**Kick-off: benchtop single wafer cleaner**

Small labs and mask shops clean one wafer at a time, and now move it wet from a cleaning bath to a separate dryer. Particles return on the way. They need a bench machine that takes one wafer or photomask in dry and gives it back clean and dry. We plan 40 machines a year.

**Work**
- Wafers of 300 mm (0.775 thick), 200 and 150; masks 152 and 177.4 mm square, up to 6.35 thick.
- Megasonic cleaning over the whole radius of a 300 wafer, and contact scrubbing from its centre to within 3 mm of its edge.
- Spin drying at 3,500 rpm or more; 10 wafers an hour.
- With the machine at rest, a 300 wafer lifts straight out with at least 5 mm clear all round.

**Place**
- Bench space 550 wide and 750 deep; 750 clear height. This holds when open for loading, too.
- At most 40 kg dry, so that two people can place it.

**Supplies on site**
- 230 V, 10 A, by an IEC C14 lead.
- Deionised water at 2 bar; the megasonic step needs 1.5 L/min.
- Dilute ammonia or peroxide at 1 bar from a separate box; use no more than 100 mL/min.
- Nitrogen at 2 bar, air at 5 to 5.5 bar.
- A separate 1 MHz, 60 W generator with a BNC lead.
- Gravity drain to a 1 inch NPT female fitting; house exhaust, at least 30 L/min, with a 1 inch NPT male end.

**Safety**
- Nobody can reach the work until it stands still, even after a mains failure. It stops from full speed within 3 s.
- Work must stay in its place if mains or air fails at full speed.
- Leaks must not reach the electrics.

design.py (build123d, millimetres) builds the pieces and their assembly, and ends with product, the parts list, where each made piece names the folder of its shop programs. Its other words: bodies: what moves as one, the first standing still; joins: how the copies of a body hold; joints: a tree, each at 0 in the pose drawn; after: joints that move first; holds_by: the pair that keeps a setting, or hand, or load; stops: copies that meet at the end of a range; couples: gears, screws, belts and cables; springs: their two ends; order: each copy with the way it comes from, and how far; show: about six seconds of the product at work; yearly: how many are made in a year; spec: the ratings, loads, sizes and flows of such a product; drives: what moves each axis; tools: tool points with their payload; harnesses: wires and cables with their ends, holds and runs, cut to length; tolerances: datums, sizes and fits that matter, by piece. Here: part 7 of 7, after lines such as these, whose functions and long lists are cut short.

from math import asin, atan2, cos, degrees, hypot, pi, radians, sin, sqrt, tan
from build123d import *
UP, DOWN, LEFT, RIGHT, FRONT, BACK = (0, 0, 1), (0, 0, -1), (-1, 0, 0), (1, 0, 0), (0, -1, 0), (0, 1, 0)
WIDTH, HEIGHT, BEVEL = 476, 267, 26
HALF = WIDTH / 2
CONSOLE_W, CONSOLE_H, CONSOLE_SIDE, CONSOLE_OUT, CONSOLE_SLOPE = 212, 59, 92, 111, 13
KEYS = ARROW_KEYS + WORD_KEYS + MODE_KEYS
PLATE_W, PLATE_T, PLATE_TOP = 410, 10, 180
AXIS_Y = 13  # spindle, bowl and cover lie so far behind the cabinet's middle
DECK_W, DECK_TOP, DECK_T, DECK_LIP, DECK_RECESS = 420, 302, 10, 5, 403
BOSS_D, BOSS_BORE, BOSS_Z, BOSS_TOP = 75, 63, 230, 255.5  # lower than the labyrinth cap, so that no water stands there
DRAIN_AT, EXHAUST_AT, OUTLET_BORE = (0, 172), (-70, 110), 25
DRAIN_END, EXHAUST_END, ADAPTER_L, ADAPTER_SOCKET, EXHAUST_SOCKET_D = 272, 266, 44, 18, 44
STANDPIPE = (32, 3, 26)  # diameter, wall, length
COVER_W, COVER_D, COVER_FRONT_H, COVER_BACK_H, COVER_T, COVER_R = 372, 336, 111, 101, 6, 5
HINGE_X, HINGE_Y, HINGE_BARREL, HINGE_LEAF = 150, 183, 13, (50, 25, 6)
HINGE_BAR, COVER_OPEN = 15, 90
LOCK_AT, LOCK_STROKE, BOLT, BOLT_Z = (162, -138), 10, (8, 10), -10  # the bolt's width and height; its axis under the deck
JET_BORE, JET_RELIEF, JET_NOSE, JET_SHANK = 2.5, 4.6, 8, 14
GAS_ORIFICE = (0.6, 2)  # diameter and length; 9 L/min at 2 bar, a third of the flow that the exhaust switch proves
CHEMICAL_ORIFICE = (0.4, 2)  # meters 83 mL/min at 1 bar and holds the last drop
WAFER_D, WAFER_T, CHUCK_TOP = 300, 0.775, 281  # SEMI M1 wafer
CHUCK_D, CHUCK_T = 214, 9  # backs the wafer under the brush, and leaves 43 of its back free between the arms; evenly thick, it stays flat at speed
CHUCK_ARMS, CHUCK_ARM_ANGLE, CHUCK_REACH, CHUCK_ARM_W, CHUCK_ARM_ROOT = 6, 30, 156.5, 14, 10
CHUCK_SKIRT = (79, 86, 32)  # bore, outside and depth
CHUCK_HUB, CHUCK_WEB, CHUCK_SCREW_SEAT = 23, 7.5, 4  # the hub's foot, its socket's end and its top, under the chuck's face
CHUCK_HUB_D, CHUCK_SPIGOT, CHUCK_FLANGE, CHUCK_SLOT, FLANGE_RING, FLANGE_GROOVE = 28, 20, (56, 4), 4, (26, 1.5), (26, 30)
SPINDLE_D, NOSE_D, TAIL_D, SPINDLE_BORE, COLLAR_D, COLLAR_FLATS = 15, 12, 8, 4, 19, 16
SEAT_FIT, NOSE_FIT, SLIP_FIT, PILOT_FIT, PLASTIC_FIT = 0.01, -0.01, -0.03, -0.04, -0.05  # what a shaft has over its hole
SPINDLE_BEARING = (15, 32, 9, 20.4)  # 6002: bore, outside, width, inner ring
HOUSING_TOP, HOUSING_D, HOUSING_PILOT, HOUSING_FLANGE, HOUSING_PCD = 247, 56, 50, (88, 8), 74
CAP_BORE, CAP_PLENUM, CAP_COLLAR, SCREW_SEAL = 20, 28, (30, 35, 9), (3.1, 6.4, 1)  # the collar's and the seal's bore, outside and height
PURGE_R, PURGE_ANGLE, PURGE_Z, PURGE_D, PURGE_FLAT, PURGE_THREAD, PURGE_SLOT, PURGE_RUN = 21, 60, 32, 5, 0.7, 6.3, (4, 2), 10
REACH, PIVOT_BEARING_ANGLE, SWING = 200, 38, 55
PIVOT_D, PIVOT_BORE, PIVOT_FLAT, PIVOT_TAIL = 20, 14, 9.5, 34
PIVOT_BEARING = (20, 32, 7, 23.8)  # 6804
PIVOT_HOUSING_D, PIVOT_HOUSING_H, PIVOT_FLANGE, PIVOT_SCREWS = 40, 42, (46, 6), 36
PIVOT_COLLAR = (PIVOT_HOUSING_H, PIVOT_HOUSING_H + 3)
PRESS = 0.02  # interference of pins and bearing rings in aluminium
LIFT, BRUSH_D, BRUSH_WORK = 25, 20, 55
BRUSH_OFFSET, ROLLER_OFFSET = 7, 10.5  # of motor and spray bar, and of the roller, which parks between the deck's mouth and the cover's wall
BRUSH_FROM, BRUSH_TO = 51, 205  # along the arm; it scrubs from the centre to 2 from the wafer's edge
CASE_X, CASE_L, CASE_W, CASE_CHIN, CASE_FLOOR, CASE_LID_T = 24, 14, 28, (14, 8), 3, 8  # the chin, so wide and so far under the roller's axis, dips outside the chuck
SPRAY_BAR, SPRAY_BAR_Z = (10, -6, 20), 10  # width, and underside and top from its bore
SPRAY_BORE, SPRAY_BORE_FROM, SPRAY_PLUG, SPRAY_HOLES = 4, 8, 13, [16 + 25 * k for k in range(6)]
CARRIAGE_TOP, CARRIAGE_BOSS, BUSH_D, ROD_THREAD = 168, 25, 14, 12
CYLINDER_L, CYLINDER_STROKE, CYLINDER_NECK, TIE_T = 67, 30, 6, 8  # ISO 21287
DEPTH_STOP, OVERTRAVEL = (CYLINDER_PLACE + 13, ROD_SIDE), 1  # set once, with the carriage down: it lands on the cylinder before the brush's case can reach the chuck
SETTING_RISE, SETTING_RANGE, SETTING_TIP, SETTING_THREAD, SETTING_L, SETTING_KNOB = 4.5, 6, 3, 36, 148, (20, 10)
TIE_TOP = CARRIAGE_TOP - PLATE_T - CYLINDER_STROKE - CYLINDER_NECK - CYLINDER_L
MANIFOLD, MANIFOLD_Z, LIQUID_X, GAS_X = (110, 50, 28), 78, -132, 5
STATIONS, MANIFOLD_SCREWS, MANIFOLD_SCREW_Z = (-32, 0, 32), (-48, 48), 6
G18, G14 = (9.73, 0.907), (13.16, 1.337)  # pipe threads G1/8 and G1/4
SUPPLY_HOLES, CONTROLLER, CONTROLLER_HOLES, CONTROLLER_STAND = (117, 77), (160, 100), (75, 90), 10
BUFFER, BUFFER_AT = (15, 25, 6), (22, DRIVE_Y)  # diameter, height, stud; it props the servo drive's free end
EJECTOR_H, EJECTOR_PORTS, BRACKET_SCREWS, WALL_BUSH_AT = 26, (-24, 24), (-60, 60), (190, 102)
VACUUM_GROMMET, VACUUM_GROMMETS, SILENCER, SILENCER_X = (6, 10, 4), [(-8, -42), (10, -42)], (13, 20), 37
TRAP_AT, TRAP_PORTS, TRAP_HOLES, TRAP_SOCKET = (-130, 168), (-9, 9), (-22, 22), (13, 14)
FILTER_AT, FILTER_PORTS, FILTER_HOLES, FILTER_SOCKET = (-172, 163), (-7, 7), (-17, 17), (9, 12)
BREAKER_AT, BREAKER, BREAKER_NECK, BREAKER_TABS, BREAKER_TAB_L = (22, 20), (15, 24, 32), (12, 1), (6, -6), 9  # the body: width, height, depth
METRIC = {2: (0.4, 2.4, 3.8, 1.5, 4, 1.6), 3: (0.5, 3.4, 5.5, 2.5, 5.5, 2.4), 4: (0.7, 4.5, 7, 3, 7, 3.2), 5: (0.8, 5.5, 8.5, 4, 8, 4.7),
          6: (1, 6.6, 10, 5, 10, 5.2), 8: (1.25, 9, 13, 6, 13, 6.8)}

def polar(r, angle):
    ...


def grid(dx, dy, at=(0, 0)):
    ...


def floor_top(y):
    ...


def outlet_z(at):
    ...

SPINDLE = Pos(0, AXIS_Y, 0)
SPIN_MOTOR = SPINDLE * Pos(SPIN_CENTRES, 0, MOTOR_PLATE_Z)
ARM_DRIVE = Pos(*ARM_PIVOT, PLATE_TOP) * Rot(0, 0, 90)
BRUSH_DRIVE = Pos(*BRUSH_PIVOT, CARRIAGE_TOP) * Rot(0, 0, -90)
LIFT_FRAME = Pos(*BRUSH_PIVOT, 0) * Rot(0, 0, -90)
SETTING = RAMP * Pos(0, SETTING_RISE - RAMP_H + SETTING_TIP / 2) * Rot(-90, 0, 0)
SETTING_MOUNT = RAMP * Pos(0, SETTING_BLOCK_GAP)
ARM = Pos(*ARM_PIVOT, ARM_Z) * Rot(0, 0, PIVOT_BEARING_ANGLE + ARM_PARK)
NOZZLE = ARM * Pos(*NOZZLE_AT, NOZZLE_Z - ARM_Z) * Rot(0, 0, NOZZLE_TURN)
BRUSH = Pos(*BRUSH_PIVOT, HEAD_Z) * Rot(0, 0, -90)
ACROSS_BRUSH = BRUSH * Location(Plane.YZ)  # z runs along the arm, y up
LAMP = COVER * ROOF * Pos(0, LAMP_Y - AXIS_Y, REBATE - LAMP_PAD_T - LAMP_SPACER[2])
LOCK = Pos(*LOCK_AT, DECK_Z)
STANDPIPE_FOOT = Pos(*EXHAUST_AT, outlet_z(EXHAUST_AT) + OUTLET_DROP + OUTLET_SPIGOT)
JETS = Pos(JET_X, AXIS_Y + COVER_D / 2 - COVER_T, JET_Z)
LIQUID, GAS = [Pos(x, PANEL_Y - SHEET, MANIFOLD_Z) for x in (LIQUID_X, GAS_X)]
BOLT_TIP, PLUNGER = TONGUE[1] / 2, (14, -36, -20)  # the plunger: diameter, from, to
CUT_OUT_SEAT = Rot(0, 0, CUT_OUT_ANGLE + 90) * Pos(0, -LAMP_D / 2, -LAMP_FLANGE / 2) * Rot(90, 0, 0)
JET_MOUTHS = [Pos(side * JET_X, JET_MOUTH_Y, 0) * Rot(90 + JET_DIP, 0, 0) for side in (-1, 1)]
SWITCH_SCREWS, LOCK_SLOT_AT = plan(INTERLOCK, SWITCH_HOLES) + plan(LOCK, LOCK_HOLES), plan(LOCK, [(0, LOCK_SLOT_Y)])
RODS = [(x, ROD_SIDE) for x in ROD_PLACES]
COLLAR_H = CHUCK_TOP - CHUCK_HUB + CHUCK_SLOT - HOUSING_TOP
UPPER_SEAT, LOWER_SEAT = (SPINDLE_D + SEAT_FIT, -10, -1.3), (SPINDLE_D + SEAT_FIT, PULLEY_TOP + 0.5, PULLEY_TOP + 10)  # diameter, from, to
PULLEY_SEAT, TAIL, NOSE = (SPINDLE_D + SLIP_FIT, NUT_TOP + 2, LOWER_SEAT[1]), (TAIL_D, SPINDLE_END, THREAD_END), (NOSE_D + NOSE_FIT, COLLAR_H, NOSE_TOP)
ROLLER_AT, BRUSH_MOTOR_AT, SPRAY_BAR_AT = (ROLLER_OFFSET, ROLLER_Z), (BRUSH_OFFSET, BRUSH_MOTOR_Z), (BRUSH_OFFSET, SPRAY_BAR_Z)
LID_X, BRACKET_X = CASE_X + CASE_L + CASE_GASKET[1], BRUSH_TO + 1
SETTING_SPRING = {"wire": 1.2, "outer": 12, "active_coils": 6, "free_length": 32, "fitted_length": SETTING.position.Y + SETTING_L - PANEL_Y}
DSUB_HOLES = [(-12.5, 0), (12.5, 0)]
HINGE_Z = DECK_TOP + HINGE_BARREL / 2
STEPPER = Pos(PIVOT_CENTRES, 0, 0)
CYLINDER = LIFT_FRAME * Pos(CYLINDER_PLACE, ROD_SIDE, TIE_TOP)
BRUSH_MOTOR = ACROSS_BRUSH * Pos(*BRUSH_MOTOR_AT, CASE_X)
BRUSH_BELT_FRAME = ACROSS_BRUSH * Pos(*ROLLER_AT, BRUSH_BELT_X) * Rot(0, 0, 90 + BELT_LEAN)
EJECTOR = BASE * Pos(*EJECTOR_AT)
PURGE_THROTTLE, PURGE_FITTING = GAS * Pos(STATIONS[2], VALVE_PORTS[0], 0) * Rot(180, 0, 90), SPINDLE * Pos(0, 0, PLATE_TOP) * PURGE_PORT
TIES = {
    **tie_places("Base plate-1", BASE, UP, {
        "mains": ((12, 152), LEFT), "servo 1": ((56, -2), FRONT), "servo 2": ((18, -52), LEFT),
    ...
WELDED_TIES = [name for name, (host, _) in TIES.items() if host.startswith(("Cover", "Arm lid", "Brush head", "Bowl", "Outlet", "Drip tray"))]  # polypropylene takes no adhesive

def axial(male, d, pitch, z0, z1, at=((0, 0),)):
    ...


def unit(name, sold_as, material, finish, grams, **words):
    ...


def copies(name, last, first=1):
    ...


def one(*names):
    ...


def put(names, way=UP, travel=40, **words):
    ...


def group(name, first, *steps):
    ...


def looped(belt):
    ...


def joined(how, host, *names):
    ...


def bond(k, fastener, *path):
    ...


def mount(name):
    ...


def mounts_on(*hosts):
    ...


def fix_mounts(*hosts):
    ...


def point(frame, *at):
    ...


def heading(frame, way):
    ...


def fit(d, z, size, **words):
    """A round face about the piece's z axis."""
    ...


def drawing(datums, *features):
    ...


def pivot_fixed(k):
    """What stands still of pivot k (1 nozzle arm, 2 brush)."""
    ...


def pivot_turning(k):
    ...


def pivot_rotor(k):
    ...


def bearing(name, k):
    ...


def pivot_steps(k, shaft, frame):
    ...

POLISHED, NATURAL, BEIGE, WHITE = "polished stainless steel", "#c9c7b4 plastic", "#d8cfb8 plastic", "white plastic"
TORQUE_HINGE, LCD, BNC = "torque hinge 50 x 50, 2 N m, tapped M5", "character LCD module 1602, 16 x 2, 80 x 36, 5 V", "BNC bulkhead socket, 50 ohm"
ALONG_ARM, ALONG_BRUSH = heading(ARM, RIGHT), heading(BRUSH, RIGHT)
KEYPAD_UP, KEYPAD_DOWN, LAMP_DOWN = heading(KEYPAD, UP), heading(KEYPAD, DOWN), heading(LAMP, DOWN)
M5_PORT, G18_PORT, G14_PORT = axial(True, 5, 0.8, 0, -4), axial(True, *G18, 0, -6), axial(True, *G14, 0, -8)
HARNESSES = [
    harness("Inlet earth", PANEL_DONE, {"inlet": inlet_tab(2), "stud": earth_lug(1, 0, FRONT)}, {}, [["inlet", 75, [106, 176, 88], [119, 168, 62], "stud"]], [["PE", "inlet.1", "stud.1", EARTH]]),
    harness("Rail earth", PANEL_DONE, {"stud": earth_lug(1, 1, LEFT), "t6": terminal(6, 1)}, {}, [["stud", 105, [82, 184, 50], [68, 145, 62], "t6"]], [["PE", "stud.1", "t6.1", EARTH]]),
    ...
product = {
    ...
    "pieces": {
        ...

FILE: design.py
        **unit("Gas valve", "solenoid valve 3/2, flanged, 24 V 3 W", "stainless steel 316", "black plastic", 95),
        **unit("Liquid inlet", "PFA tube fitting G1/4, 8 mm", "PFA", WHITE, 7, threads=G14_PORT),
        **unit("Gas inlet", "push-in fitting G1/4, 8 mm tube", "stainless steel 316", "stainless steel", 18, threads=G14_PORT),
        **unit("Water outlet", "PFA tube fitting G1/8, 6 mm", "PFA", WHITE, 4, threads=G18_PORT),
        **unit("Liquid outlet", "PFA tube fitting G1/8, 4 mm", "PFA", WHITE, 3, threads=G18_PORT),
        **unit("Air outlet", "push-in fitting G1/8, 6 mm tube", "stainless steel 316", "stainless steel", 11, threads=G18_PORT),
        **unit("Gas outlet", "push-in fitting G1/8, 4 mm tube", "stainless steel 316", "stainless steel", 10, threads=G18_PORT),
        **unit("Ejector elbow", "push-in elbow G1/8, 6 mm tube", "PBT-GF30", "black plastic", 10, threads=G18_PORT),
        **unit("Ejector fitting", "push-in fitting G1/8, 6 mm tube", "brass CW617N", "nickel", 10, threads=G18_PORT),
        **unit("Vacuum trap", "vacuum liquid trap 40 mL with float valve and screw-off bowl, 6 mm tube", "PP", NATURAL, 55,
               threads=axial(False, 4, 0.7, 0, 8, [(x, 0) for x in TRAP_HOLES])),
        **unit("Coupling elbow", "push-in elbow G1/8, 6 mm tube", "PBT-GF30", "black plastic", 10, threads=G18_PORT),
        **unit("Purge pressure switch", "pressure switch M5, 1 bar, 24 V", "stainless steel 316", "stainless steel", 12, threads=M5_PORT),
        **unit("Mains inlet", "IEC appliance inlet with switch and fuse, C14, fused 6.3 A, screwed", "PA6 V0", "black plastic", 28),
        **unit("Generator socket", "D-sub 9 panel socket with M3 inserts", "steel", "nickel", 8, threads=axial(False, 3, 0.5, 0, -5, DSUB_HOLES)),
        **unit("RF socket", BNC, "brass CW617N", "nickel", 10, threads=axial(True, 12.7, 0.907, 0, -10)),
        **unit("RF insulator", BNC, "PTFE", WHITE, 1.3),
        **unit("RF contact", BNC, "phosphor bronze", "brass", 0.7),
        **unit("RF socket nut", "panel nut 1/2-28", "brass CW617N", "nickel", 2, threads=axial(False, 12.7, 0.907, 0, 2.5)),
        **unit("Stop loop socket", "M12 panel socket, 4 pins", "brass CW617N", "nickel", 18, threads=axial(True, 16, 1.5, 0, -10)),
        **unit("Stop loop nut", "panel nut M16 x 1.5", "brass CW617N", "nickel", 3, threads=axial(False, 16, 1.5, 0, 3)),
        **unit("Fan", "axial fan 60 x 60 x 25, 24 V 2 W", "PBT-GF30", "black plastic", 55),
        **unit("Power supply", "enclosed power supply 24 V 150 W, 6.5 A, 159 x 97 x 30", "aluminium", "aluminium", 420, threads=axial(False, 3, 0.5, 0, 4, grid(*SUPPLY_HOLES))),
        **unit("Flow switch", "inline flow switch 1 L/min, 6 mm tube, reed contact 24 V", "PFA", WHITE, 45),
        **unit("Nitrogen filter", "gas filter 0.01 micron with screw-off bowl, 4 mm tube", "PP", WHITE, 38, threads=axial(False, 4, 0.7, 0, 8, [(0, y) for y in FILTER_HOLES])),
        **unit("Drain cock", "angled drain cock G1/8 with a spout of 6", "PP", WHITE, 4, threads=G18_PORT),
        **unit("Servo drive", "book-size AC servo amplifier 400 W, 230 V, 2.8 A, with 24 V logic supply, standstill output, dynamic brake and 50 W braking resistor", "aluminium and plastic", "dark grey plastic", 1000),
        **unit("Drive buffer", "rubber buffer 15 x 25, stud M4 x 6", "rubber NR", "black rubber", 7, threads=axial(True, 4, 0.7, 0, -BUFFER[2])),
        **unit("DIN rail", "DIN rail 35 x 7.5, 130 long", "galvanised steel DX51D", "zinc steel", 45),
        **unit("Contactor", "mini contactor 3-pole 9 A, coil 24 V DC", "PA6 V0", "grey plastic", 220),
        **unit("Circuit breaker", "push-button circuit breaker 1-pole 4 A, 250 V, neck M12 x 1, tabs 6.3", "PA6 V0", "black plastic", 18, threads=axial(True, *BREAKER_NECK, 0, 10)),
        **unit("Breaker nut", "panel nut M12 x 1", "brass CW617N", "nickel", 1.5, threads=axial(False, *BREAKER_NECK, 0, 3)),
        **unit("Terminal", "DIN terminal block 2.5 mm2", "PA6 V0", "grey plastic", 8),
        **unit("Vacuum ejector", "vacuum ejector, nozzle 1 mm, -85 kPa, with silencer, check valve, release valve and vacuum switch 24 V", "aluminium", "aluminium", 115,
               threads=axial(False, *G18, EJECTOR_H, 19, [(x, 0) for x in EJECTOR_PORTS])),
        **unit("Earth lock washer", "toothed lock washer DIN 6798 A 4.3", "stainless spring steel 301", "stainless steel", 0.15),
        **unit("Earth tab", "angled tab 6.3 x 0.8 with eye M4, tinned", "brass C260", "nickel", 0.9),
        **unit("Leak sensor", "optical leak sensor 24 V", "PP", WHITE, 12),
    },
    "bodies": {
        "frame": ["Base plate-1"],
        "cover": [*one("Cover top", "Cover front", "Cover back", "Cover grip", "Hinge bar", "Magnet block", "Cover magnet", "Lock tongue", "Lamp pad", "Lamp boss", "Lamp housing",
                       "Lamp socket", "Infrared lamp", "Lamp shield", "Lamp window", "Lamp O-ring", "Lamp grommet", "Thermal cut-out", "Jet block", "Jet tip", "Chemical tip"),
                  *copies("Cover side", 2), *copies("Hinge moving leaf", 2), *copies("Lamp boss screw", 4), *copies("Lamp spacer", 4),
                  *copies("Upper hinge screw", 4), *copies("Lamp socket screw", 2), *copies("Jet fitting", 2), *copies("Upper hinge sleeve", 4),
                  "Lamp neck O-ring-1", *copies("Lamp sealing washer", 4), *copies("Hinge plate", 2), *mounts_on("Cover back-1", "Cover top-1")],
        "lock bolt": ["Cover lock bolt-1"],
        "depth setting": ["Depth setting screw-1"],
        "spindle": [*one("Spindle", "Bearing spacer", "Spindle key", "Spindle pulley", "Spindle lock nut", "Chuck", "Nose O-ring", "Chuck screw", "Chuck O-ring", "Wafer"),
                    *one("Pulley spacer", "Chuck hub", "Chuck hub O-ring"), *copies("Chuck insert", 4), *copies("Chuck hub screw", 4),
                    *copies("Spindle bearing inner", 2), *copies("Edge pin", CHUCK_ARMS)],
        "spin rotor": one("Spin motor shaft", "Spin motor pulley", "Spin pulley set screw"),
        "nozzle arm": [*one("Arm shaft", "Arm bung", "Nozzle arm", "Arm lid", "Nozzle body", "Nozzle set screw", "Resonator O-ring", "Resonator", "Piezo disc", "Nozzle cap",
                            "Nozzle fitting", "Lead grommet"), *mounts_on("Arm lid-1"), *copies("Arm lid screw", 4), *pivot_turning(1)],
        "arm rotor": pivot_rotor(1),
        "lift": [*one("Lift carriage", "Lift cylinder rod", "Piston rod screw", "Depth stop screw", "Depth stop lock nut"), *copies("Guide bush", 2), *pivot_fixed(2),
                 *mounts_on("Stepper case-2")],
        "brush arm": [*one("Brush shaft", "Brush head", "Belt case", "Case lid", "Brush motor case", "Brush belt", "Spray bar", "Spray bar fitting", "Spray bar plug",
                           "Case gasket", "End bracket", "Bracket screw", "Roller seal", "Head O-ring", "Shaft bung"), *mounts_on("Brush head-1"),
                      *copies("Case screw", 4), *copies("Lower case screw", 2), *copies("Brush motor screw", 2), *pivot_turning(2)],
        "swing rotor": pivot_rotor(2),
        "roller": one("Roller shaft", "Brush mandrel", "Brush sponge", "Roller pulley"),
        "roller rotor": one("Brush motor shaft", "Brush motor pulley"),
    },
    "joins": [
        # Stainless is TIG welded and polished
        *joined("weld", "Front panel-1", *one("Side panel", "Right side panel")), *joined("weld", "Rear panel-1", *one("Side panel", "Right side panel")),
        ["Console top-1", "Console skirt-1", "weld"],
        # Polypropylene and PVDF are hot-air welded with filler rod
        *joined("weld", "Cover top-1", *one("Cover front", "Cover back", "Lamp pad"), *copies("Cover side", 2)),
        *joined("weld", "Cover front-1", *one("Cover grip", "Magnet block", "Lock tongue"), *copies("Cover side", 2)),
        *joined("weld", "Cover back-1", *one("Hinge bar", "Jet block"), *copies("Cover side", 2)),
        *joined("weld", "Deck-1", "Bowl wall-1", *copies("Tub leg", 4)),
        *joined("weld", "Bowl floor-1", *one("Bowl wall", "Bowl boss", "Standpipe"), *copies("Outlet block", 2)),

        ["Drain pipe-1", "Outlet block-1", "weld"], ["Exhaust pipe-1", "Outlet block-2", "weld"], ["Exhaust adapter-1", "Exhaust pipe-1", "weld"],
        ["Spray bar-1", "Case lid-1", "weld"],
        # Nuts, studs and standoffs are clinched: the sheet flows into an undercut that isn't drawn
        *joined("press", "Front panel-1", *copies("Cabinet nut", 3)), *joined("press", "Right side panel-1", "Bonding stud-2", *copies("Cabinet nut", 6, 4)),
        *joined("press", "Side panel-1", *copies("Cabinet nut", 9, 7)), *joined("press", "Console floor-1", *copies("Console nut", 4)),
        *joined("press", "Console top-1", *copies("Keypad standoff", 6)), *joined("press", "Base plate-1", *copies("Earth stud", 3), *copies("Foot nut", 4)),
        *joined("press", "Service panel-1", "Bonding stud-1", *copies("Panel nut", 9)), *joined("press", "Drive bracket-1", *copies("Drive nut", 2)),
        *joined("press", "Splash wall-1", *copies("Wall nut", 2), *copies("Controller standoff", 6)),
        # Seals, pins, bearings and pulleys
        *[[f"Lip seal-{k}", f"Seal holder-{k}", "press"] for k in (1, 2)], ["Coupling seal-1", "Vacuum coupling-1", "press"], ["Stop pin-1", "Drive plate-1", "press"],
        ["Stop dog-1", "Arm shaft-1", "clamp"], ["Stop dog-2", "Brush shaft-1", "clamp"],
        *joined("press", "Lift carriage-1", "Stop pin-2", *copies("Guide bush", 2)),
        *joined("press", "Pivot housing-1", *copies("Pivot bearing outer", 2)), *joined("press", "Pivot housing-2", *copies("Pivot bearing outer", 4, 3)),
        *joined("press", "Spindle-1", *copies("Spindle bearing inner", 2)), *joined("press", "Chuck-1", *copies("Chuck insert", 4)),  # the inserts go in hot
        ["Brush motor pulley-1", "Brush motor shaft-1", "press"], ["Roller seal-1", "Case lid-1", "press"],
        *joined("press", "Drive plate-1", *copies("Hose grommet", 4), *copies("Vacuum grommet", 2)),
        ["Roller pulley-1", "Roller shaft-1", "press"], ["Brush sponge-1", "Brush mandrel-1", "press"], ["Lead grommet-1", "Nozzle cap-1", "press"],
        ["Lamp grommet-1", "Lamp boss-1", "press"], ["Shaft bung-1", "Brush shaft-1", "press"], ["Arm bung-1", "Arm shaft-1", "press"],
        # Electrics and trim
        ["Infrared lamp-1", "Lamp socket-1", "press"],  # plugged into contact springs
        *joined("solder", "Keypad board-1", "Display-1", *copies("Key switch", len(KEYS))),
        ["Side handle-1", "Side panel-1", "snap"], ["Side handle-2", "Right side panel-1", "snap"],
        ["Cable bush-1", "Front panel-1", "snap"], ["Cable bush-2", "Splash wall-1", "snap"], ["Sensor bush-1", "Splash wall-1", "snap"],
        *[[f"Terminal bridge-{(k + 1) // 2}", f"Terminal-{k}", "press"] for k in range(1, 7)],  # plugged into contact springs
        *[[mount(name), host, "weld" if name in WELDED_TIES else "glue"] for name, (host, _) in TIES.items()],
        *joined("snap", "DIN rail-1", "Contactor-1", *copies("Terminal", 6)),
        *joined("glue", "Keypad overlay-1", "Console top-1", "Display window-1"), ["Piezo disc-1", "Resonator-1", "glue"],
        ["Wafer-1", "Chuck-1", "rests"],  # vacuum holds it while it spins
    ],
    "joints": [
        {"name": "cover", "type": "hinge", "on": "frame", "moves": "cover", "at": [0, HINGE_Y, HINGE_Z], "axis": LEFT, "range": [0, COVER_OPEN],
         "after": {"cover lock": LOCK_STROKE}, "holds_by": ["Hinge fixed leaf-1", "Hinge moving leaf-1"]},  # both hinges hold it together
        {"name": "cover lock", "type": "slide", "on": "frame", "moves": "lock bolt", "at": point(LOCK, 0, PLUNGER[2], BOLT_Z), "axis": FRONT, "range": [0, LOCK_STROKE]},
        {"name": "spin", "type": "hinge", "on": "frame", "moves": "spindle", "at": [0, AXIS_Y, HOUSING_TOP], "axis": UP},
        {"name": "spin motor", "type": "hinge", "on": "frame", "moves": "spin rotor", "at": point(SPIN_MOTOR), "axis": UP},
        {"name": "arm sweep", "type": "hinge", "on": "frame", "moves": "nozzle arm", "at": point(ARM_DRIVE), "axis": DOWN, "range": [0, SWING]},
        {"name": "arm motor", "type": "hinge", "on": "frame", "moves": "arm rotor", "at": point(ARM_DRIVE * STEPPER), "axis": DOWN},
        {"name": "brush lift", "type": "slide", "on": "frame", "moves": "lift", "at": point(CYLINDER, 0, 0, CYLINDER_L), "axis": DOWN, "range": [0, LIFT],
         "after": {"brush swing": BRUSH_WORK}},
        {"name": "brush depth", "type": "screw", "on": "frame", "moves": "depth setting", "at": point(SETTING_MOUNT), "axis": FRONT, "pitch": METRIC[8][0],
         "range": [360 * travel / METRIC[8][0] for travel in (-OVERTRAVEL, SETTING_RANGE)], "holds_by": ["Setting spring-1", "Depth setting screw-1"]},
        {"name": "brush swing", "type": "hinge", "on": "lift", "moves": "brush arm", "at": point(BRUSH_DRIVE), "axis": DOWN, "range": [0, SWING]},
        {"name": "swing motor", "type": "hinge", "on": "lift", "moves": "swing rotor", "at": point(BRUSH_DRIVE * STEPPER), "axis": DOWN},
        {"name": "brush roll", "type": "hinge", "on": "brush arm", "moves": "roller", "at": point(BRUSH_BELT_FRAME), "axis": ALONG_BRUSH},
        {"name": "brush motor", "type": "hinge", "on": "brush arm", "moves": "roller rotor", "at": point(BRUSH_MOTOR), "axis": ALONG_BRUSH},
    ],
    "stops": [  # the Stop dogs meet their pins half a degree beyond each end of both swings, before an arm reaches the cover
        {"joint": "cover", "at": 0, "between": ["Cover front-1", "Deck-1"]},
        {"joint": "cover", "at": COVER_OPEN, "between": ["Cover back-1", "Rear panel-1"]},
        {"joint": "brush lift", "at": 0, "between": ["Lift cylinder rod-1", "Lift cylinder body-1"]},
        {"joint": "brush lift", "at": LIFT, "between": ["Lift carriage-1", "Depth setting screw-1"]},
        *[{"joint": "cover lock", "at": at, "between": ["Cover lock bolt-1", "Cover lock body-1"]} for at in (0, LOCK_STROKE)],
    ],
    "couples": [
        {"follows": "spin motor", "drive": "spin", "between": ["Spin motor pulley-1", "Spindle pulley-1"], "belt": "Spin belt-1"},
        {"follows": "arm motor", "drive": "arm sweep", "between": ["Stepper pulley-1", "Pivot pulley-1"], "belt": "Pivot belt-1"},
        {"follows": "swing motor", "drive": "brush swing", "between": ["Stepper pulley-2", "Pivot pulley-2"], "belt": "Pivot belt-2"},
        {"follows": "brush motor", "drive": "brush roll", "between": ["Brush motor pulley-1", "Roller pulley-1"], "belt": "Brush belt-1"},
    ],
    "springs": [*[{"copy": f"Lift spring-{k}", "from": ["frame", point(LIFT_FRAME, *rod, TIE_TOP)], "to": ["lift", point(BRUSH_DRIVE, *rod, -CARRIAGE_BOSS)]}
                  for k, rod in enumerate(RODS, 1)],
                {"copy": "Setting spring-1", "from": ["frame", point(SETTING, 0, 0, SETTING_L - SETTING_SPRING["fitted_length"])],
                 "to": ["depth setting", point(SETTING, 0, 0, SETTING_L)]}],
    # Circuits
    # 230 V, 3.6 A: Mains inlet (switch, fuse), 3 x 1 mm2 to the Terminals; from there to the Power supply, and through Circuit breaker
    #   and Contactor to the Servo drive, whose power and encoder cables reach the spin motor. Earth goes to the first Earth stud;
    #   from the other two, a lead each bonds the Service panel, the Drive plate and the cabinet.
    # 24 V, 6.5 A: Power supply, 2 x 1 mm2 to the Controller board, which drives
    #   both steppers (1 A rms, 4 cores each), the brush motor (0.3 A, 2 wires up the Brush shaft),
    #   the lamp (2.1 A, 2 PTFE wires through the Deck gland, with the Thermal cut-out in series),
    #   three liquid valves (0.2 A each), three gas valves (0.13 A each), the fan (0.1 A), the Contactor's coil (0.13 A),
    #   the Cover lock's coil (0.25 A) and the ejector's release valve (0.02 A), 2 wires each;
    #   and reads both home sensors, the cylinder's reed switch, and the vacuum, flow, purge, exhaust and leak switches, each on its own lead.
    #   The chemical and nitrogen valves are fed through the Exhaust flow switch, and the lamp's gate needs it too. It makes at 26 L/min;
    #   jet and purge put in 11 to 13, so room air always flows inward, by the hinges' notches.
    # Stop loop, 24 V: Stop loop socket (the bench's emergency stop), Cover interlock switch, the Cover lock's contact and Contactor coil in series;
    #   the Contactor cuts the Servo drive's mains and the 24 V of motors, lamp and liquid valves. The drive's logic stays on 24 V, and brakes the spindle.
    # Guard lock: the coil draws the bolt only while the Servo drive gives STANDSTILL and the controller asks for it; without power the cover stays locked
    #   and its auxiliary release lies out of reach behind the cabinet.
    # 5 V, 0.2 A: Controller board, ribbon through the Cable bush to the Keypad board and Display.
    # Signals: one twisted RS-485 line, and an enable each, from the Controller board to the Servo drive and the Generator socket.
    # 1 MHz, 60 W: RF socket, coax up the Arm shaft to the Piezo disc; its screen returns from the wrap-around electrode to the socket's body. The generator stands apart.
    "harnesses": HARNESSES,
    "drives": [
        {"joint": "spin", "by": ["Spin motor case-1", "Spin motor shaft-1"], "rated": 0.7, "peak": 1.15, "speed": 24000, "brake": False},  # the drive limits the peak
        {"joint": "arm sweep", "by": ["Stepper case-1", "Stepper shaft-1"], "rated": 0.35, "peak": 0.45, "speed": 60, "brake": False},
        {"joint": "brush swing", "by": ["Stepper case-2", "Stepper shaft-2"], "rated": 0.35, "peak": 0.45, "speed": 45, "brake": False},
        {"joint": "brush lift", "by": ["Lift cylinder body-1", "Lift cylinder rod-1"], "rated": 100, "peak": 115, "speed": 25, "brake": False},  # downward only; the springs raise it
        {"joint": "brush roll", "by": ["Brush motor case-1", "Brush motor shaft-1"], "rated": 0.03, "peak": 0.08, "speed": 2400, "brake": False},
        {"joint": "cover lock", "by": ["Cover lock body-1", "Cover lock bolt-1"], "rated": 4, "peak": 4, "speed": 100, "brake": False},
    ],
    "tolerances": {
        "Spindle": drawing([[0, COLLAR_D / 2 - 1, 0], [0, UPPER_SEAT[0] / 2, -5]],
                           *[fit(d, (z0 + z1) / 2, size, position=0.01, ra=ra)
                             for (d, z0, z1), size, ra in ((UPPER_SEAT, "h5", 0.4), (LOWER_SEAT, "h5", 0.4), (TAIL, "h6", 0.2))],
                           fit(NOSE[0], COLLAR_H + 3, "h6", position=0.01), {"at": [COLLAR_D / 2 - 1, 0, COLLAR_H], "place": 0.05, "ra": 0.8}),
        "Spindle housing": drawing([[0, HOUSING_PILOT / 2 + 4, 0], [0, (HOUSING_PILOT + PILOT_FIT) / 2, -5]],
                                   *[fit(SPINDLE_BEARING[1], z, "H7", position=0.03, ra=0.8) for z in (-5, HOUSING_TOP - PLATE_TOP - 5)]),
        "Chuck": drawing([[CHUCK_FLANGE[0] / 2 - 2, 0, -CHUCK_T], [0, CHUCK_SPIGOT / 2, -6]], fit(CHUCK_SPIGOT, -6, "H9"), {"at": [30, 30, 0], "place": 0.05, "ra": 0.8}),
        "Chuck hub": drawing([[COLLAR_D / 2 - 1, 0, CHUCK_SLOT - CHUCK_HUB], [0, NOSE_D / 2, -12]], fit(NOSE_D, -12, "H7", ra=0.8),
                             fit(CHUCK_SPIGOT + NOSE_FIT, -6, "h7", position=0.03), {"at": [CHUCK_FLANGE[0] / 2 - 2, 0, -CHUCK_T], "place": 0.05}),
        "Pivot housing": drawing([[0, PIVOT_HOUSING_D / 2 + 1.5, 0], [0, (PIVOT_HOUSING_D + PILOT_FIT) / 2, -5]],
                                 *[fit(PIVOT_BEARING[1] - PRESS, z, "JS7", position=0.03, ra=0.8) for z in (-6, PIVOT_HOUSING_H - 4)]),
        **dict.fromkeys(("Arm shaft", "Brush shaft"), drawing([[0, PIVOT_D / 2 + 1, PIVOT_COLLAR[0]], [0, PIVOT_D / 2, 0]],
                                                              fit(PIVOT_D, 0, "h6", ra=0.4), fit(PIVOT_D, DECK_TOP - PLATE_TOP - 4, "h8", ra=0.2))),
    },
    "tools": [{"on": "Chuck-1", "at": [0, AXIS_Y, CHUCK_TOP], "payload_kg": 0.5},
              {"on": "Nozzle body-1", "at": point(NOZZLE), "payload_kg": 0.02},
              {"on": "Brush mandrel-1", "at": point(ACROSS_BRUSH, *ROLLER_AT, (BRUSH_FROM + BRUSH_TO) / 2), "payload_kg": 0.04}],
    "order": [
        {"put": ["Base plate-1"]},
        put(copies("Earth stud", 3) + copies("Foot nut", 4), DOWN), put(copies("Foot lock nut", 4), DOWN), put(copies("Levelling foot", 4), DOWN, 50),
        put(copies("Earth nut", 3)), put(copies("Frame post", 4)), put(copies("Lower post screw", 4), DOWN), put(mounts_on("Base plate-1")),
        group("splash wall", "Splash wall-1", put(["Cable bush-2", "Sensor bush-1", *copies("Wall nut", 2)], RIGHT), put(copies("Controller standoff", 6), LEFT),
              *fix_mounts("Splash wall-1"),
              put(one("Power supply", "Controller board"), RIGHT), put(copies("Supply screw", 4), LEFT), put(copies("Controller screw", 6), RIGHT),
              put("Flow switch-1", LEFT), put(copies("Wall screw", 2), LEFT)),
        group("drive bracket", "Drive bracket-1", put(copies("Drive nut", 2), RIGHT)),
        group("ejector", "Vacuum ejector-1", put(one("Ejector elbow", "Ejector fitting"))),
        put("@splash wall"), put("@drive bracket"), put("@ejector"), put("DIN rail-1"), put(copies("Base screw", 6) + copies("Ejector screw", 2), UP, 130),
        group("drip tray", "Drip tray-1", put(copies("Tray sleeve", 2)), *fix_mounts("Drip tray-1")),
        put("@drip tray", BACK, 300), put("Leak sensor-1"), put(one("Leak sensor screw", "Tray screw"), UP, 30), put("Drain cock-1", DOWN, 12),
        put("Buffer lock nut-1"), put("Drive buffer-1"), put("Servo drive-1", UP, 100), put(copies("Drive screw", 2), LEFT), *fix_mounts("Servo drive-1"),
        group("contactor", "Contactor-1", *fix_mounts("Contactor-1")), put("@contactor"),
        *map(put, copies("Terminal", 6)), put(copies("Terminal bridge", 3)),

        group("service panel", "Service panel-1", put(["Generator socket-1", *copies("Panel nut", 6)], FRONT), put(copies("Panel nut", 9, 7), UP, 10),
              put("Bonding stud-1", BACK), *bond(1, "Earth nut-7", [0, -40, 0]),
              put(one("Mains inlet", "RF socket", "RF insulator", "RF contact", "Stop loop socket"), BACK), put([*copies("Inlet screw", 2), *copies("Socket screw", 2)], BACK),
              put([*copies("Socket nut", 2), "RF socket nut-1", "Stop loop nut-1"], FRONT),
              put("Fan-1", FRONT), put(copies("Fan screw", 4), BACK), put(copies("Fan nut", 4), FRONT), put("Vacuum trap-1", BACK), put(copies("Trap screw", 2), FRONT),
              put("Nitrogen filter-1", BACK), put(copies("Filter screw", 2), FRONT), put("Circuit breaker-1", FRONT), put("Breaker nut-1", BACK),
              group("liquid manifold", "Liquid manifold-1", put("Manifold plug-1", LEFT), put(copies("Liquid inlet", 2), BACK),
                    put(["Water outlet-1", *copies("Liquid outlet", 2)], FRONT), put(copies("Port O-ring", 6)),
                    put(copies("Liquid valve", 3)), put(copies("Valve screw", 6), UP, 70)),
              group("gas manifold", "Gas manifold-1", put("Manifold plug-2", LEFT), put(copies("Gas inlet", 2), BACK),
                    put(["Air outlet-1", *copies("Gas outlet", 2)], FRONT), put(copies("Port O-ring", 12, 7)),
                    put(copies("Gas valve", 3)), put(copies("Valve screw", 12, 7), UP, 70),
                    put("Purge throttle-1", DOWN), put("Purge pressure switch-1", RIGHT)),
              put("@liquid manifold", FRONT), put("@gas manifold", FRONT), put(copies("Manifold screw", 4), BACK),
              *fix_mounts("Service panel-1", "Gas valve-1", "Gas valve-3")),
        put("@service panel", BACK, 80), put(copies("Panel foot screw", 3), DOWN, 15), put(copies("Earth lock washer", 3)), put(copies("Earth nut", 6, 4)),

        group("drives", "Drive plate-1", put(copies("Hose grommet", 4) + copies("Vacuum grommet", 2)), *bond(2, "Earth screw-1", [0, 0, -40]),
              group("spindle", "Spindle housing-1",
                    group("spindle shaft", "Spindle-1", put(bearing("Spindle", 1), DOWN, 130), put("Bearing spacer-1", DOWN, 130), put("Nose O-ring-1")),
                    put("@spindle shaft", UP, 130), put("Preload wave washer-1", DOWN, 70), put(bearing("Spindle", 2), DOWN, 70), put("Pulley spacer-1", DOWN, 70), put("Spindle key-1", RIGHT),
                    put("Spindle pulley-1", DOWN, 60), put("Spindle lock nut-1", DOWN), put("Labyrinth cap-1"), put(copies("Sealing washer", 3)), put(copies("Labyrinth screw", 3)),
                    put("Labyrinth O-ring-1"), put("Purge fitting-1", (*polar(1, PURGE_ANGLE), 0))),
              put("@spindle", UP, 70), put(copies("Spindle housing screw", 4)),
              group("spin motor", "Motor plate-1", put(one("Spin motor case", "Spin motor shaft"), DOWN), put(copies("Spin motor screw", 4), DOWN, 100),
                    put(copies("Spin motor washer", 4)), put(copies("Spin motor nut", 4)), put("Spin motor pulley-1"), put("Spin pulley set screw-1", BACK), looped("Spin belt-1")),
              put(copies("Motor spacer", 4), DOWN), put("@spin motor", DOWN, 60), put(copies("Motor plate screw", 4), DOWN, 50),
              group("coupling", "Vacuum coupling-1", put("Coupling seal-1")),
              put("@coupling", DOWN), put(copies("Coupling screw", 3), DOWN), put("Coupling elbow-1", DOWN),
              *pivot_steps(1, "Arm shaft-1", ARM_DRIVE),
              group("lift", "Lift carriage-1", put(copies("Guide bush", 2)), *pivot_steps(2, "Brush shaft-1", BRUSH_DRIVE),
                    put(copies("Guide rod", 2), DOWN), put(copies("Lift spring", 2), DOWN, 90), put(one("Lift cylinder body", "Lift cylinder rod"), DOWN, 100),
                    put(one("Lift throttle", "Cylinder vent"), LEFT), put(one("Piston rod screw", "Depth stop screw")), put("Depth stop lock nut-1"),
                    put("Tie plate-1", DOWN), put(copies("Tie plate screw", 6), DOWN)),
              put("@lift", DOWN, 190), put(copies("Guide rod screw", 2)), put("Setting block-1", BACK, 90), put(copies("Setting block screw", 2)),
              *fix_mounts("Drive plate-1", "Stepper case-2")),
        put("@drives", UP, 130), put(copies("Upper post screw", 4)),
        group("depth setting", "Depth setting screw-1", put("Setting spring-1", FRONT, 160)), put("@depth setting", BACK, 140),

        group("tub", "Deck-1",
              group("bowl", "Bowl floor-1", put("Bowl boss-1"), put("Standpipe-1"), put(copies("Outlet block", 2), DOWN), put("Bowl wall-1"),
                    put(one("Drain pipe", "Exhaust pipe"), BACK), put("Exhaust adapter-1", BACK), *fix_mounts("Bowl wall-1", "Outlet block-2")),
              put("@bowl", DOWN), put(copies("Tub leg", 4), DOWN),  # the welded tub goes back to the mill for its seal seats
              put("Gland O-ring-1"), put("Deck gland-1"), put(copies("Lower hinge sleeve", 4)), put(copies("Hinge O-ring", 4)),
              {"put": ["Exhaust flow switch-1"], "path": [[0, 0, 15], [-60, 0, 0], [0, 40, 0]]},
              put("Cover interlock switch-1", DOWN), put(one("Cover lock body", "Cover lock bolt"), DOWN), put(copies("Interlock screw", len(SWITCH_SCREWS)), DOWN)),
        put("@tub", UP, 170),
        *[{"put": copies(name, last, last - 1), "path": [[0, 0, -30], [out, 0, 0]]} for last, out in ((2, -70), (4, 70)) for name in ("Tub washer", "Tub screw")],
        *[group(f"seal {k}", f"Seal holder-{k}", put(f"Lip seal-{k}", DOWN)) for k in (1, 2)],
        *[group(f"seal nut {k}", f"Seal nut-{k}", put(f"Holder O-ring-{k}", DOWN)) for k in (1, 2)],
        *[put(f"@{name} {k}", UP, 60) for name in ("seal", "seal nut") for k in (1, 2)], put("Deck gasket-1"),
        group("chuck", "Chuck-1", put(copies("Chuck insert", 4), DOWN), group("chuck hub", "Chuck hub-1", put("Chuck hub O-ring-1")), put("@chuck hub", DOWN),
              put(copies("Chuck hub screw", 4), DOWN)),
        put("@chuck"), put("Chuck screw-1"), put("Chuck O-ring-1"), put(copies("Edge pin", CHUCK_ARMS)),

        group("nozzle", "Nozzle body-1", put("Resonator O-ring-1"), group("transducer", "Resonator-1", put("Piezo disc-1")), put("@transducer"), put("Nozzle cap-1"),
              put("Lead grommet-1"), put("Nozzle fitting-1", heading(NOZZLE, LEFT))),
        group("arm", "Nozzle arm-1", put("Pivot hub-1", DOWN), put(copies("Hub screw", 3), DOWN)),
        put("Arm bung-1"), put("@arm"), put("Hub set screw-1", heading(ARM, LEFT), 15), put("@nozzle", UP, 80), put("Nozzle set screw-1", ALONG_ARM, 15),
        group("arm lid", "Arm lid-1", *fix_mounts("Arm lid-1")), put("@arm lid"), put(copies("Arm lid screw", 4)),
        group("brush", "Belt case-1", put(one("Brush motor case", "Brush motor shaft"), BACK),
              group("brush belt", "Roller shaft-1", put("Roller pulley-1", BACK), looped("Brush belt-1"), put("Brush motor pulley-1", FRONT)), put("@brush belt", FRONT),
              put(copies("Brush motor screw", 2), FRONT),  # tightened with the motor drawn up in its slots
              group("head", "Brush head-1", put("Pivot hub-2", DOWN), put(copies("Hub screw", 6, 4), DOWN), *fix_mounts("Brush head-1"), put("Head O-ring-1", FRONT)), put("@head", BACK),
              group("case lid", "Case lid-1", put("Spray bar-1", FRONT), put("Roller seal-1", BACK), put("Spray bar plug-1", FRONT), put("Spray bar fitting-1")),
              put("Case gasket-1", FRONT), put("@case lid", FRONT), put(copies("Case screw", 4) + copies("Lower case screw", 2), FRONT),
              group("roller", "Brush mandrel-1", put("Brush sponge-1", FRONT, 170)), put("@roller", FRONT, 170), put("End bracket-1", FRONT), put("Bracket screw-1", FRONT)),
        put("Shaft bung-1"), put("@brush"), put("Hub set screw-2", BACK, 15), put("Wafer-1", UP, 110),

        group("cover", "Cover top-1", put("Lamp pad-1", LAMP_DOWN),
              group("cover front", "Cover front-1", put(one("Cover grip", "Lock tongue"), BACK), group("magnet", "Magnet block-1", put("Cover magnet-1", FRONT)), put("@magnet", BACK)),
              put("@cover front", DOWN),
              group("cover back", "Cover back-1", put(one("Hinge bar", "Jet block") + mounts_on("Cover back-1"), FRONT)), put("@cover back", DOWN),
              put("Cover side-1", LEFT), put("Cover side-2", RIGHT), *fix_mounts("Cover top-1"),
              *[{"put": [name], "path": [[0, 0, 5], [0, -60, 0], [0, 0, -120]]} for name in copies("Jet fitting", 2)],
              put(one("Chemical tip", "Jet tip"), heading(JET_MOUTHS[0], UP), 15),
              group("lamp boss", "Lamp boss-1", put("Lamp grommet-1", heading(LAMP, BACK), 10), put("Thermal cut-out-1", heading(LAMP * CUT_OUT_SEAT, UP), 10)),
              put(copies("Lamp spacer", 4), LAMP_DOWN), put("@lamp boss", LAMP_DOWN), put(copies("Lamp sealing washer", 4), LAMP_DOWN),
              put(copies("Lamp boss screw", 4), LAMP_DOWN), put("Lamp neck O-ring-1", LAMP_DOWN),
              put("Lamp socket-1", LAMP_DOWN), put(copies("Lamp socket screw", 2), LAMP_DOWN), put("Infrared lamp-1", LAMP_DOWN),
              group("lamp housing", "Lamp housing-1", *[put(copy, heading(LAMP, UP), 60) for copy in one("Lamp O-ring", "Lamp window", "Lamp shield")]),
              put("@lamp housing", LAMP_DOWN, 60),
              put(copies("Upper hinge sleeve", 4), DOWN), *[put([f"Hinge fixed leaf-{k}", f"Hinge moving leaf-{k}"], DOWN) for k in (1, 2)],
              *[{"put": names, "path": [[0, 0, 30], [0, -60, 0], [0, 0, -100]]} for names in (copies("Hinge plate", 2), copies("Upper hinge screw", 4))]),
        put("@cover", UP, 90, aside={"Cover lock bolt-1": [0, -LOCK_STROKE, 0]}), put(copies("Hinge plate", 4, 3), DOWN, 20),
        put(copies("Lower hinge screw", 4), DOWN, 25),  # their threads are sealed with PTFE paste

        group("cabinet", "Front panel-1", put(copies("Cabinet nut", 3), UP, 10),
              group("left side", "Side panel-1", put(copies("Cabinet nut", 9, 7), UP, 10)), put("@left side", LEFT),
              group("right side", "Right side panel-1", put(copies("Cabinet nut", 6, 4), UP, 10), put("Bonding stud-2", DOWN)), put("@right side", RIGHT),
              put("Rear panel-1", BACK), put("Cable bush-1", BACK), *bond(3, "Earth nut-8", [0, 0, 15], [-40, 0, 0], [0, 0, -60]),
              group("console", "Console skirt-1", put("Console top-1"), put(copies("Keypad standoff", 6), KEYPAD_UP), put("Keypad overlay-1", KEYPAD_UP),
                    put("Display window-1", KEYPAD_DOWN),
                    group("keypad", "Keypad board-1", put(copies("Key switch", len(KEYS)) + copies("Display spacer", 4), KEYPAD_UP), put(one("Display", "Display glass"), KEYPAD_UP),
                          put(copies("Display screw", 4), KEYPAD_UP), put(copies("Display nut", 4), KEYPAD_DOWN)),
                    put("@keypad", DOWN, 60), put(copies("Keypad screw", 6), KEYPAD_DOWN, 10),
                    group("console floor", "Console floor-1", put(copies("Console nut", 4), FRONT)), put("@console floor", DOWN, 50)),
              put("@console", FRONT), put(copies("Console screw", 4), BACK)),
        put("@cabinet", UP, 380), put(copies("Cabinet screw", 9), DOWN, 15), put(copies("Rear screw", 6), BACK),
        put("Side handle-1", LEFT), put("Side handle-2", RIGHT),
    ],
    "show": [
        {"move": {"cover lock": LOCK_STROKE}, "seconds": 0.2},
        {"move": {"cover": 75}, "seconds": 1.2},
        {"move": {"brush swing": BRUSH_WORK, "spin": 180}, "seconds": 0.7},
        {"move": {"brush lift": LIFT, "spin": 360, "brush roll": 360}, "seconds": 0.4},
        {"move": {"spin": 720, "brush roll": 1080}, "seconds": 0.7, "steady": True},
        {"move": {"brush lift": 0, "spin": 900}, "seconds": 0.4},
        {"move": {"brush swing": 0, "spin": 1260}, "seconds": 0.7},
        {"move": {"arm sweep": SWING, "spin": 2160}, "seconds": 1.1},
        {"move": {"arm sweep": 0, "spin": 3240}, "seconds": 1.1},
        {"light": True, "seconds": 0.3},
        {"move": {"cover": 0}, "seconds": 1},
        {"move": {"cover lock": 0}, "seconds": 0.2},
    ],
    "spec": {
        "size": [WIDTH, HALF + CONSOLE_OUT + DRAIN_END, DECK_TOP + COVER_FRONT_H],
        "grams": 31000,
        "volts": 230, "watts": 650, "rpm": 4000, "wafer": WAFER_D, "bar": 5.5, "range_c": [15, 60],
        "meets": ["DI water", "dilute NH4OH", "H2O2", "N2"],  # aqueous liquids only: nothing flammable may be fed to the plastic path or into the lamp's chamber
        "wetted": [  # what liquid runs through or over; all else under the cover gets mist
            *one("Deck", "Bowl wall", "Bowl floor", "Bowl boss", "Standpipe", "Outlet block", "Drain pipe", "Chuck", "Chuck O-ring", "Edge pin", "Nozzle body", "Nozzle fitting",
                 "Resonator", "Resonator O-ring", "Liquid manifold", "Manifold plug", "Water outlet", "Flow switch", "Jet fitting", "Jet block", "Jet tip", "Chemical tip",
                 "Spray bar", "Spray bar fitting", "Spray bar plug", "Belt case", "Case lid", "Case gasket", "End bracket", "Roller shaft", "Brush mandrel", "Brush sponge"),
            *copies("Liquid inlet", 2), *copies("Liquid valve", 3), *copies("Port O-ring", 6), *copies("Liquid outlet", 2)],
        "flows": [
            {"of": "water", "bar": 2, "in": point(LIQUID, STATIONS[0], 21, MANIFOLD[2] / 2), "out": point(NOZZLE, 0, 0, 1), "bore": 3},
            {"of": "water", "bar": 2, "in": point(LIQUID, STATIONS[0], 21, MANIFOLD[2] / 2),
             "out": point(BRUSH, LID_X + CASE_LID_T + SPRAY_HOLES[0], BRUSH_OFFSET, SPRAY_BAR_Z + SPRAY_BAR[1] + 1), "bore": 1},
            {"of": "dilute NH4OH", "bar": 1, "in": point(LIQUID, STATIONS[2], 21, MANIFOLD[2] / 2), "out": point(JETS * JET_MOUTHS[0], 0, 0, JET_NOSE - 1), "bore": CHEMICAL_ORIFICE[0]},
            {"of": "nitrogen", "bar": 2, "in": point(GAS, STATIONS[2], 21, MANIFOLD[2] / 2), "out": point(JETS * JET_MOUTHS[1], 0, 0, JET_NOSE - 1), "bore": GAS_ORIFICE[0]},
            {"of": "air", "bar": 5.5, "in": point(GAS, STATIONS[0], 21, MANIFOLD[2] / 2), "out": point(EJECTOR, SILENCER_X, 0, 1 - SILENCER[1]), "bore": 1},
            {"of": "water", "bar": 0, "in": [*DRAIN_AT, floor_top(DRAIN_AT[1]) - 2], "out": [DRAIN_AT[0], DRAIN_END - 2, outlet_z(DRAIN_AT)], "bore": 20},
            {"of": "air", "bar": 0, "in": point(STANDPIPE_FOOT, 0, 0, STANDPIPE[2] - 2), "out": [EXHAUST_AT[0], EXHAUST_END - 2, outlet_z(EXHAUST_AT)], "bore": 20},
            {"of": "nitrogen", "bar": 0.1, "in": point(PURGE_FITTING, 0, 0, 13), "out": point(SPINDLE, (BOSS_D + CHUCK_SKIRT[0]) / 4, 0, BOSS_TOP - 4),
             "bore": (CAP_BORE - COLLAR_D) / 2},
        ],
        "mates": [["Chuck-1", "wafer chuck 300", [0, AXIS_Y, CHUCK_TOP], UP],
                  ["Drain pipe-1", "1 NPT", [DRAIN_AT[0], DRAIN_END, outlet_z(DRAIN_AT)], BACK],
                  ["Exhaust adapter-1", "1 NPT", [EXHAUST_AT[0], EXHAUST_END, outlet_z(EXHAUST_AT)], BACK]],
    },
}
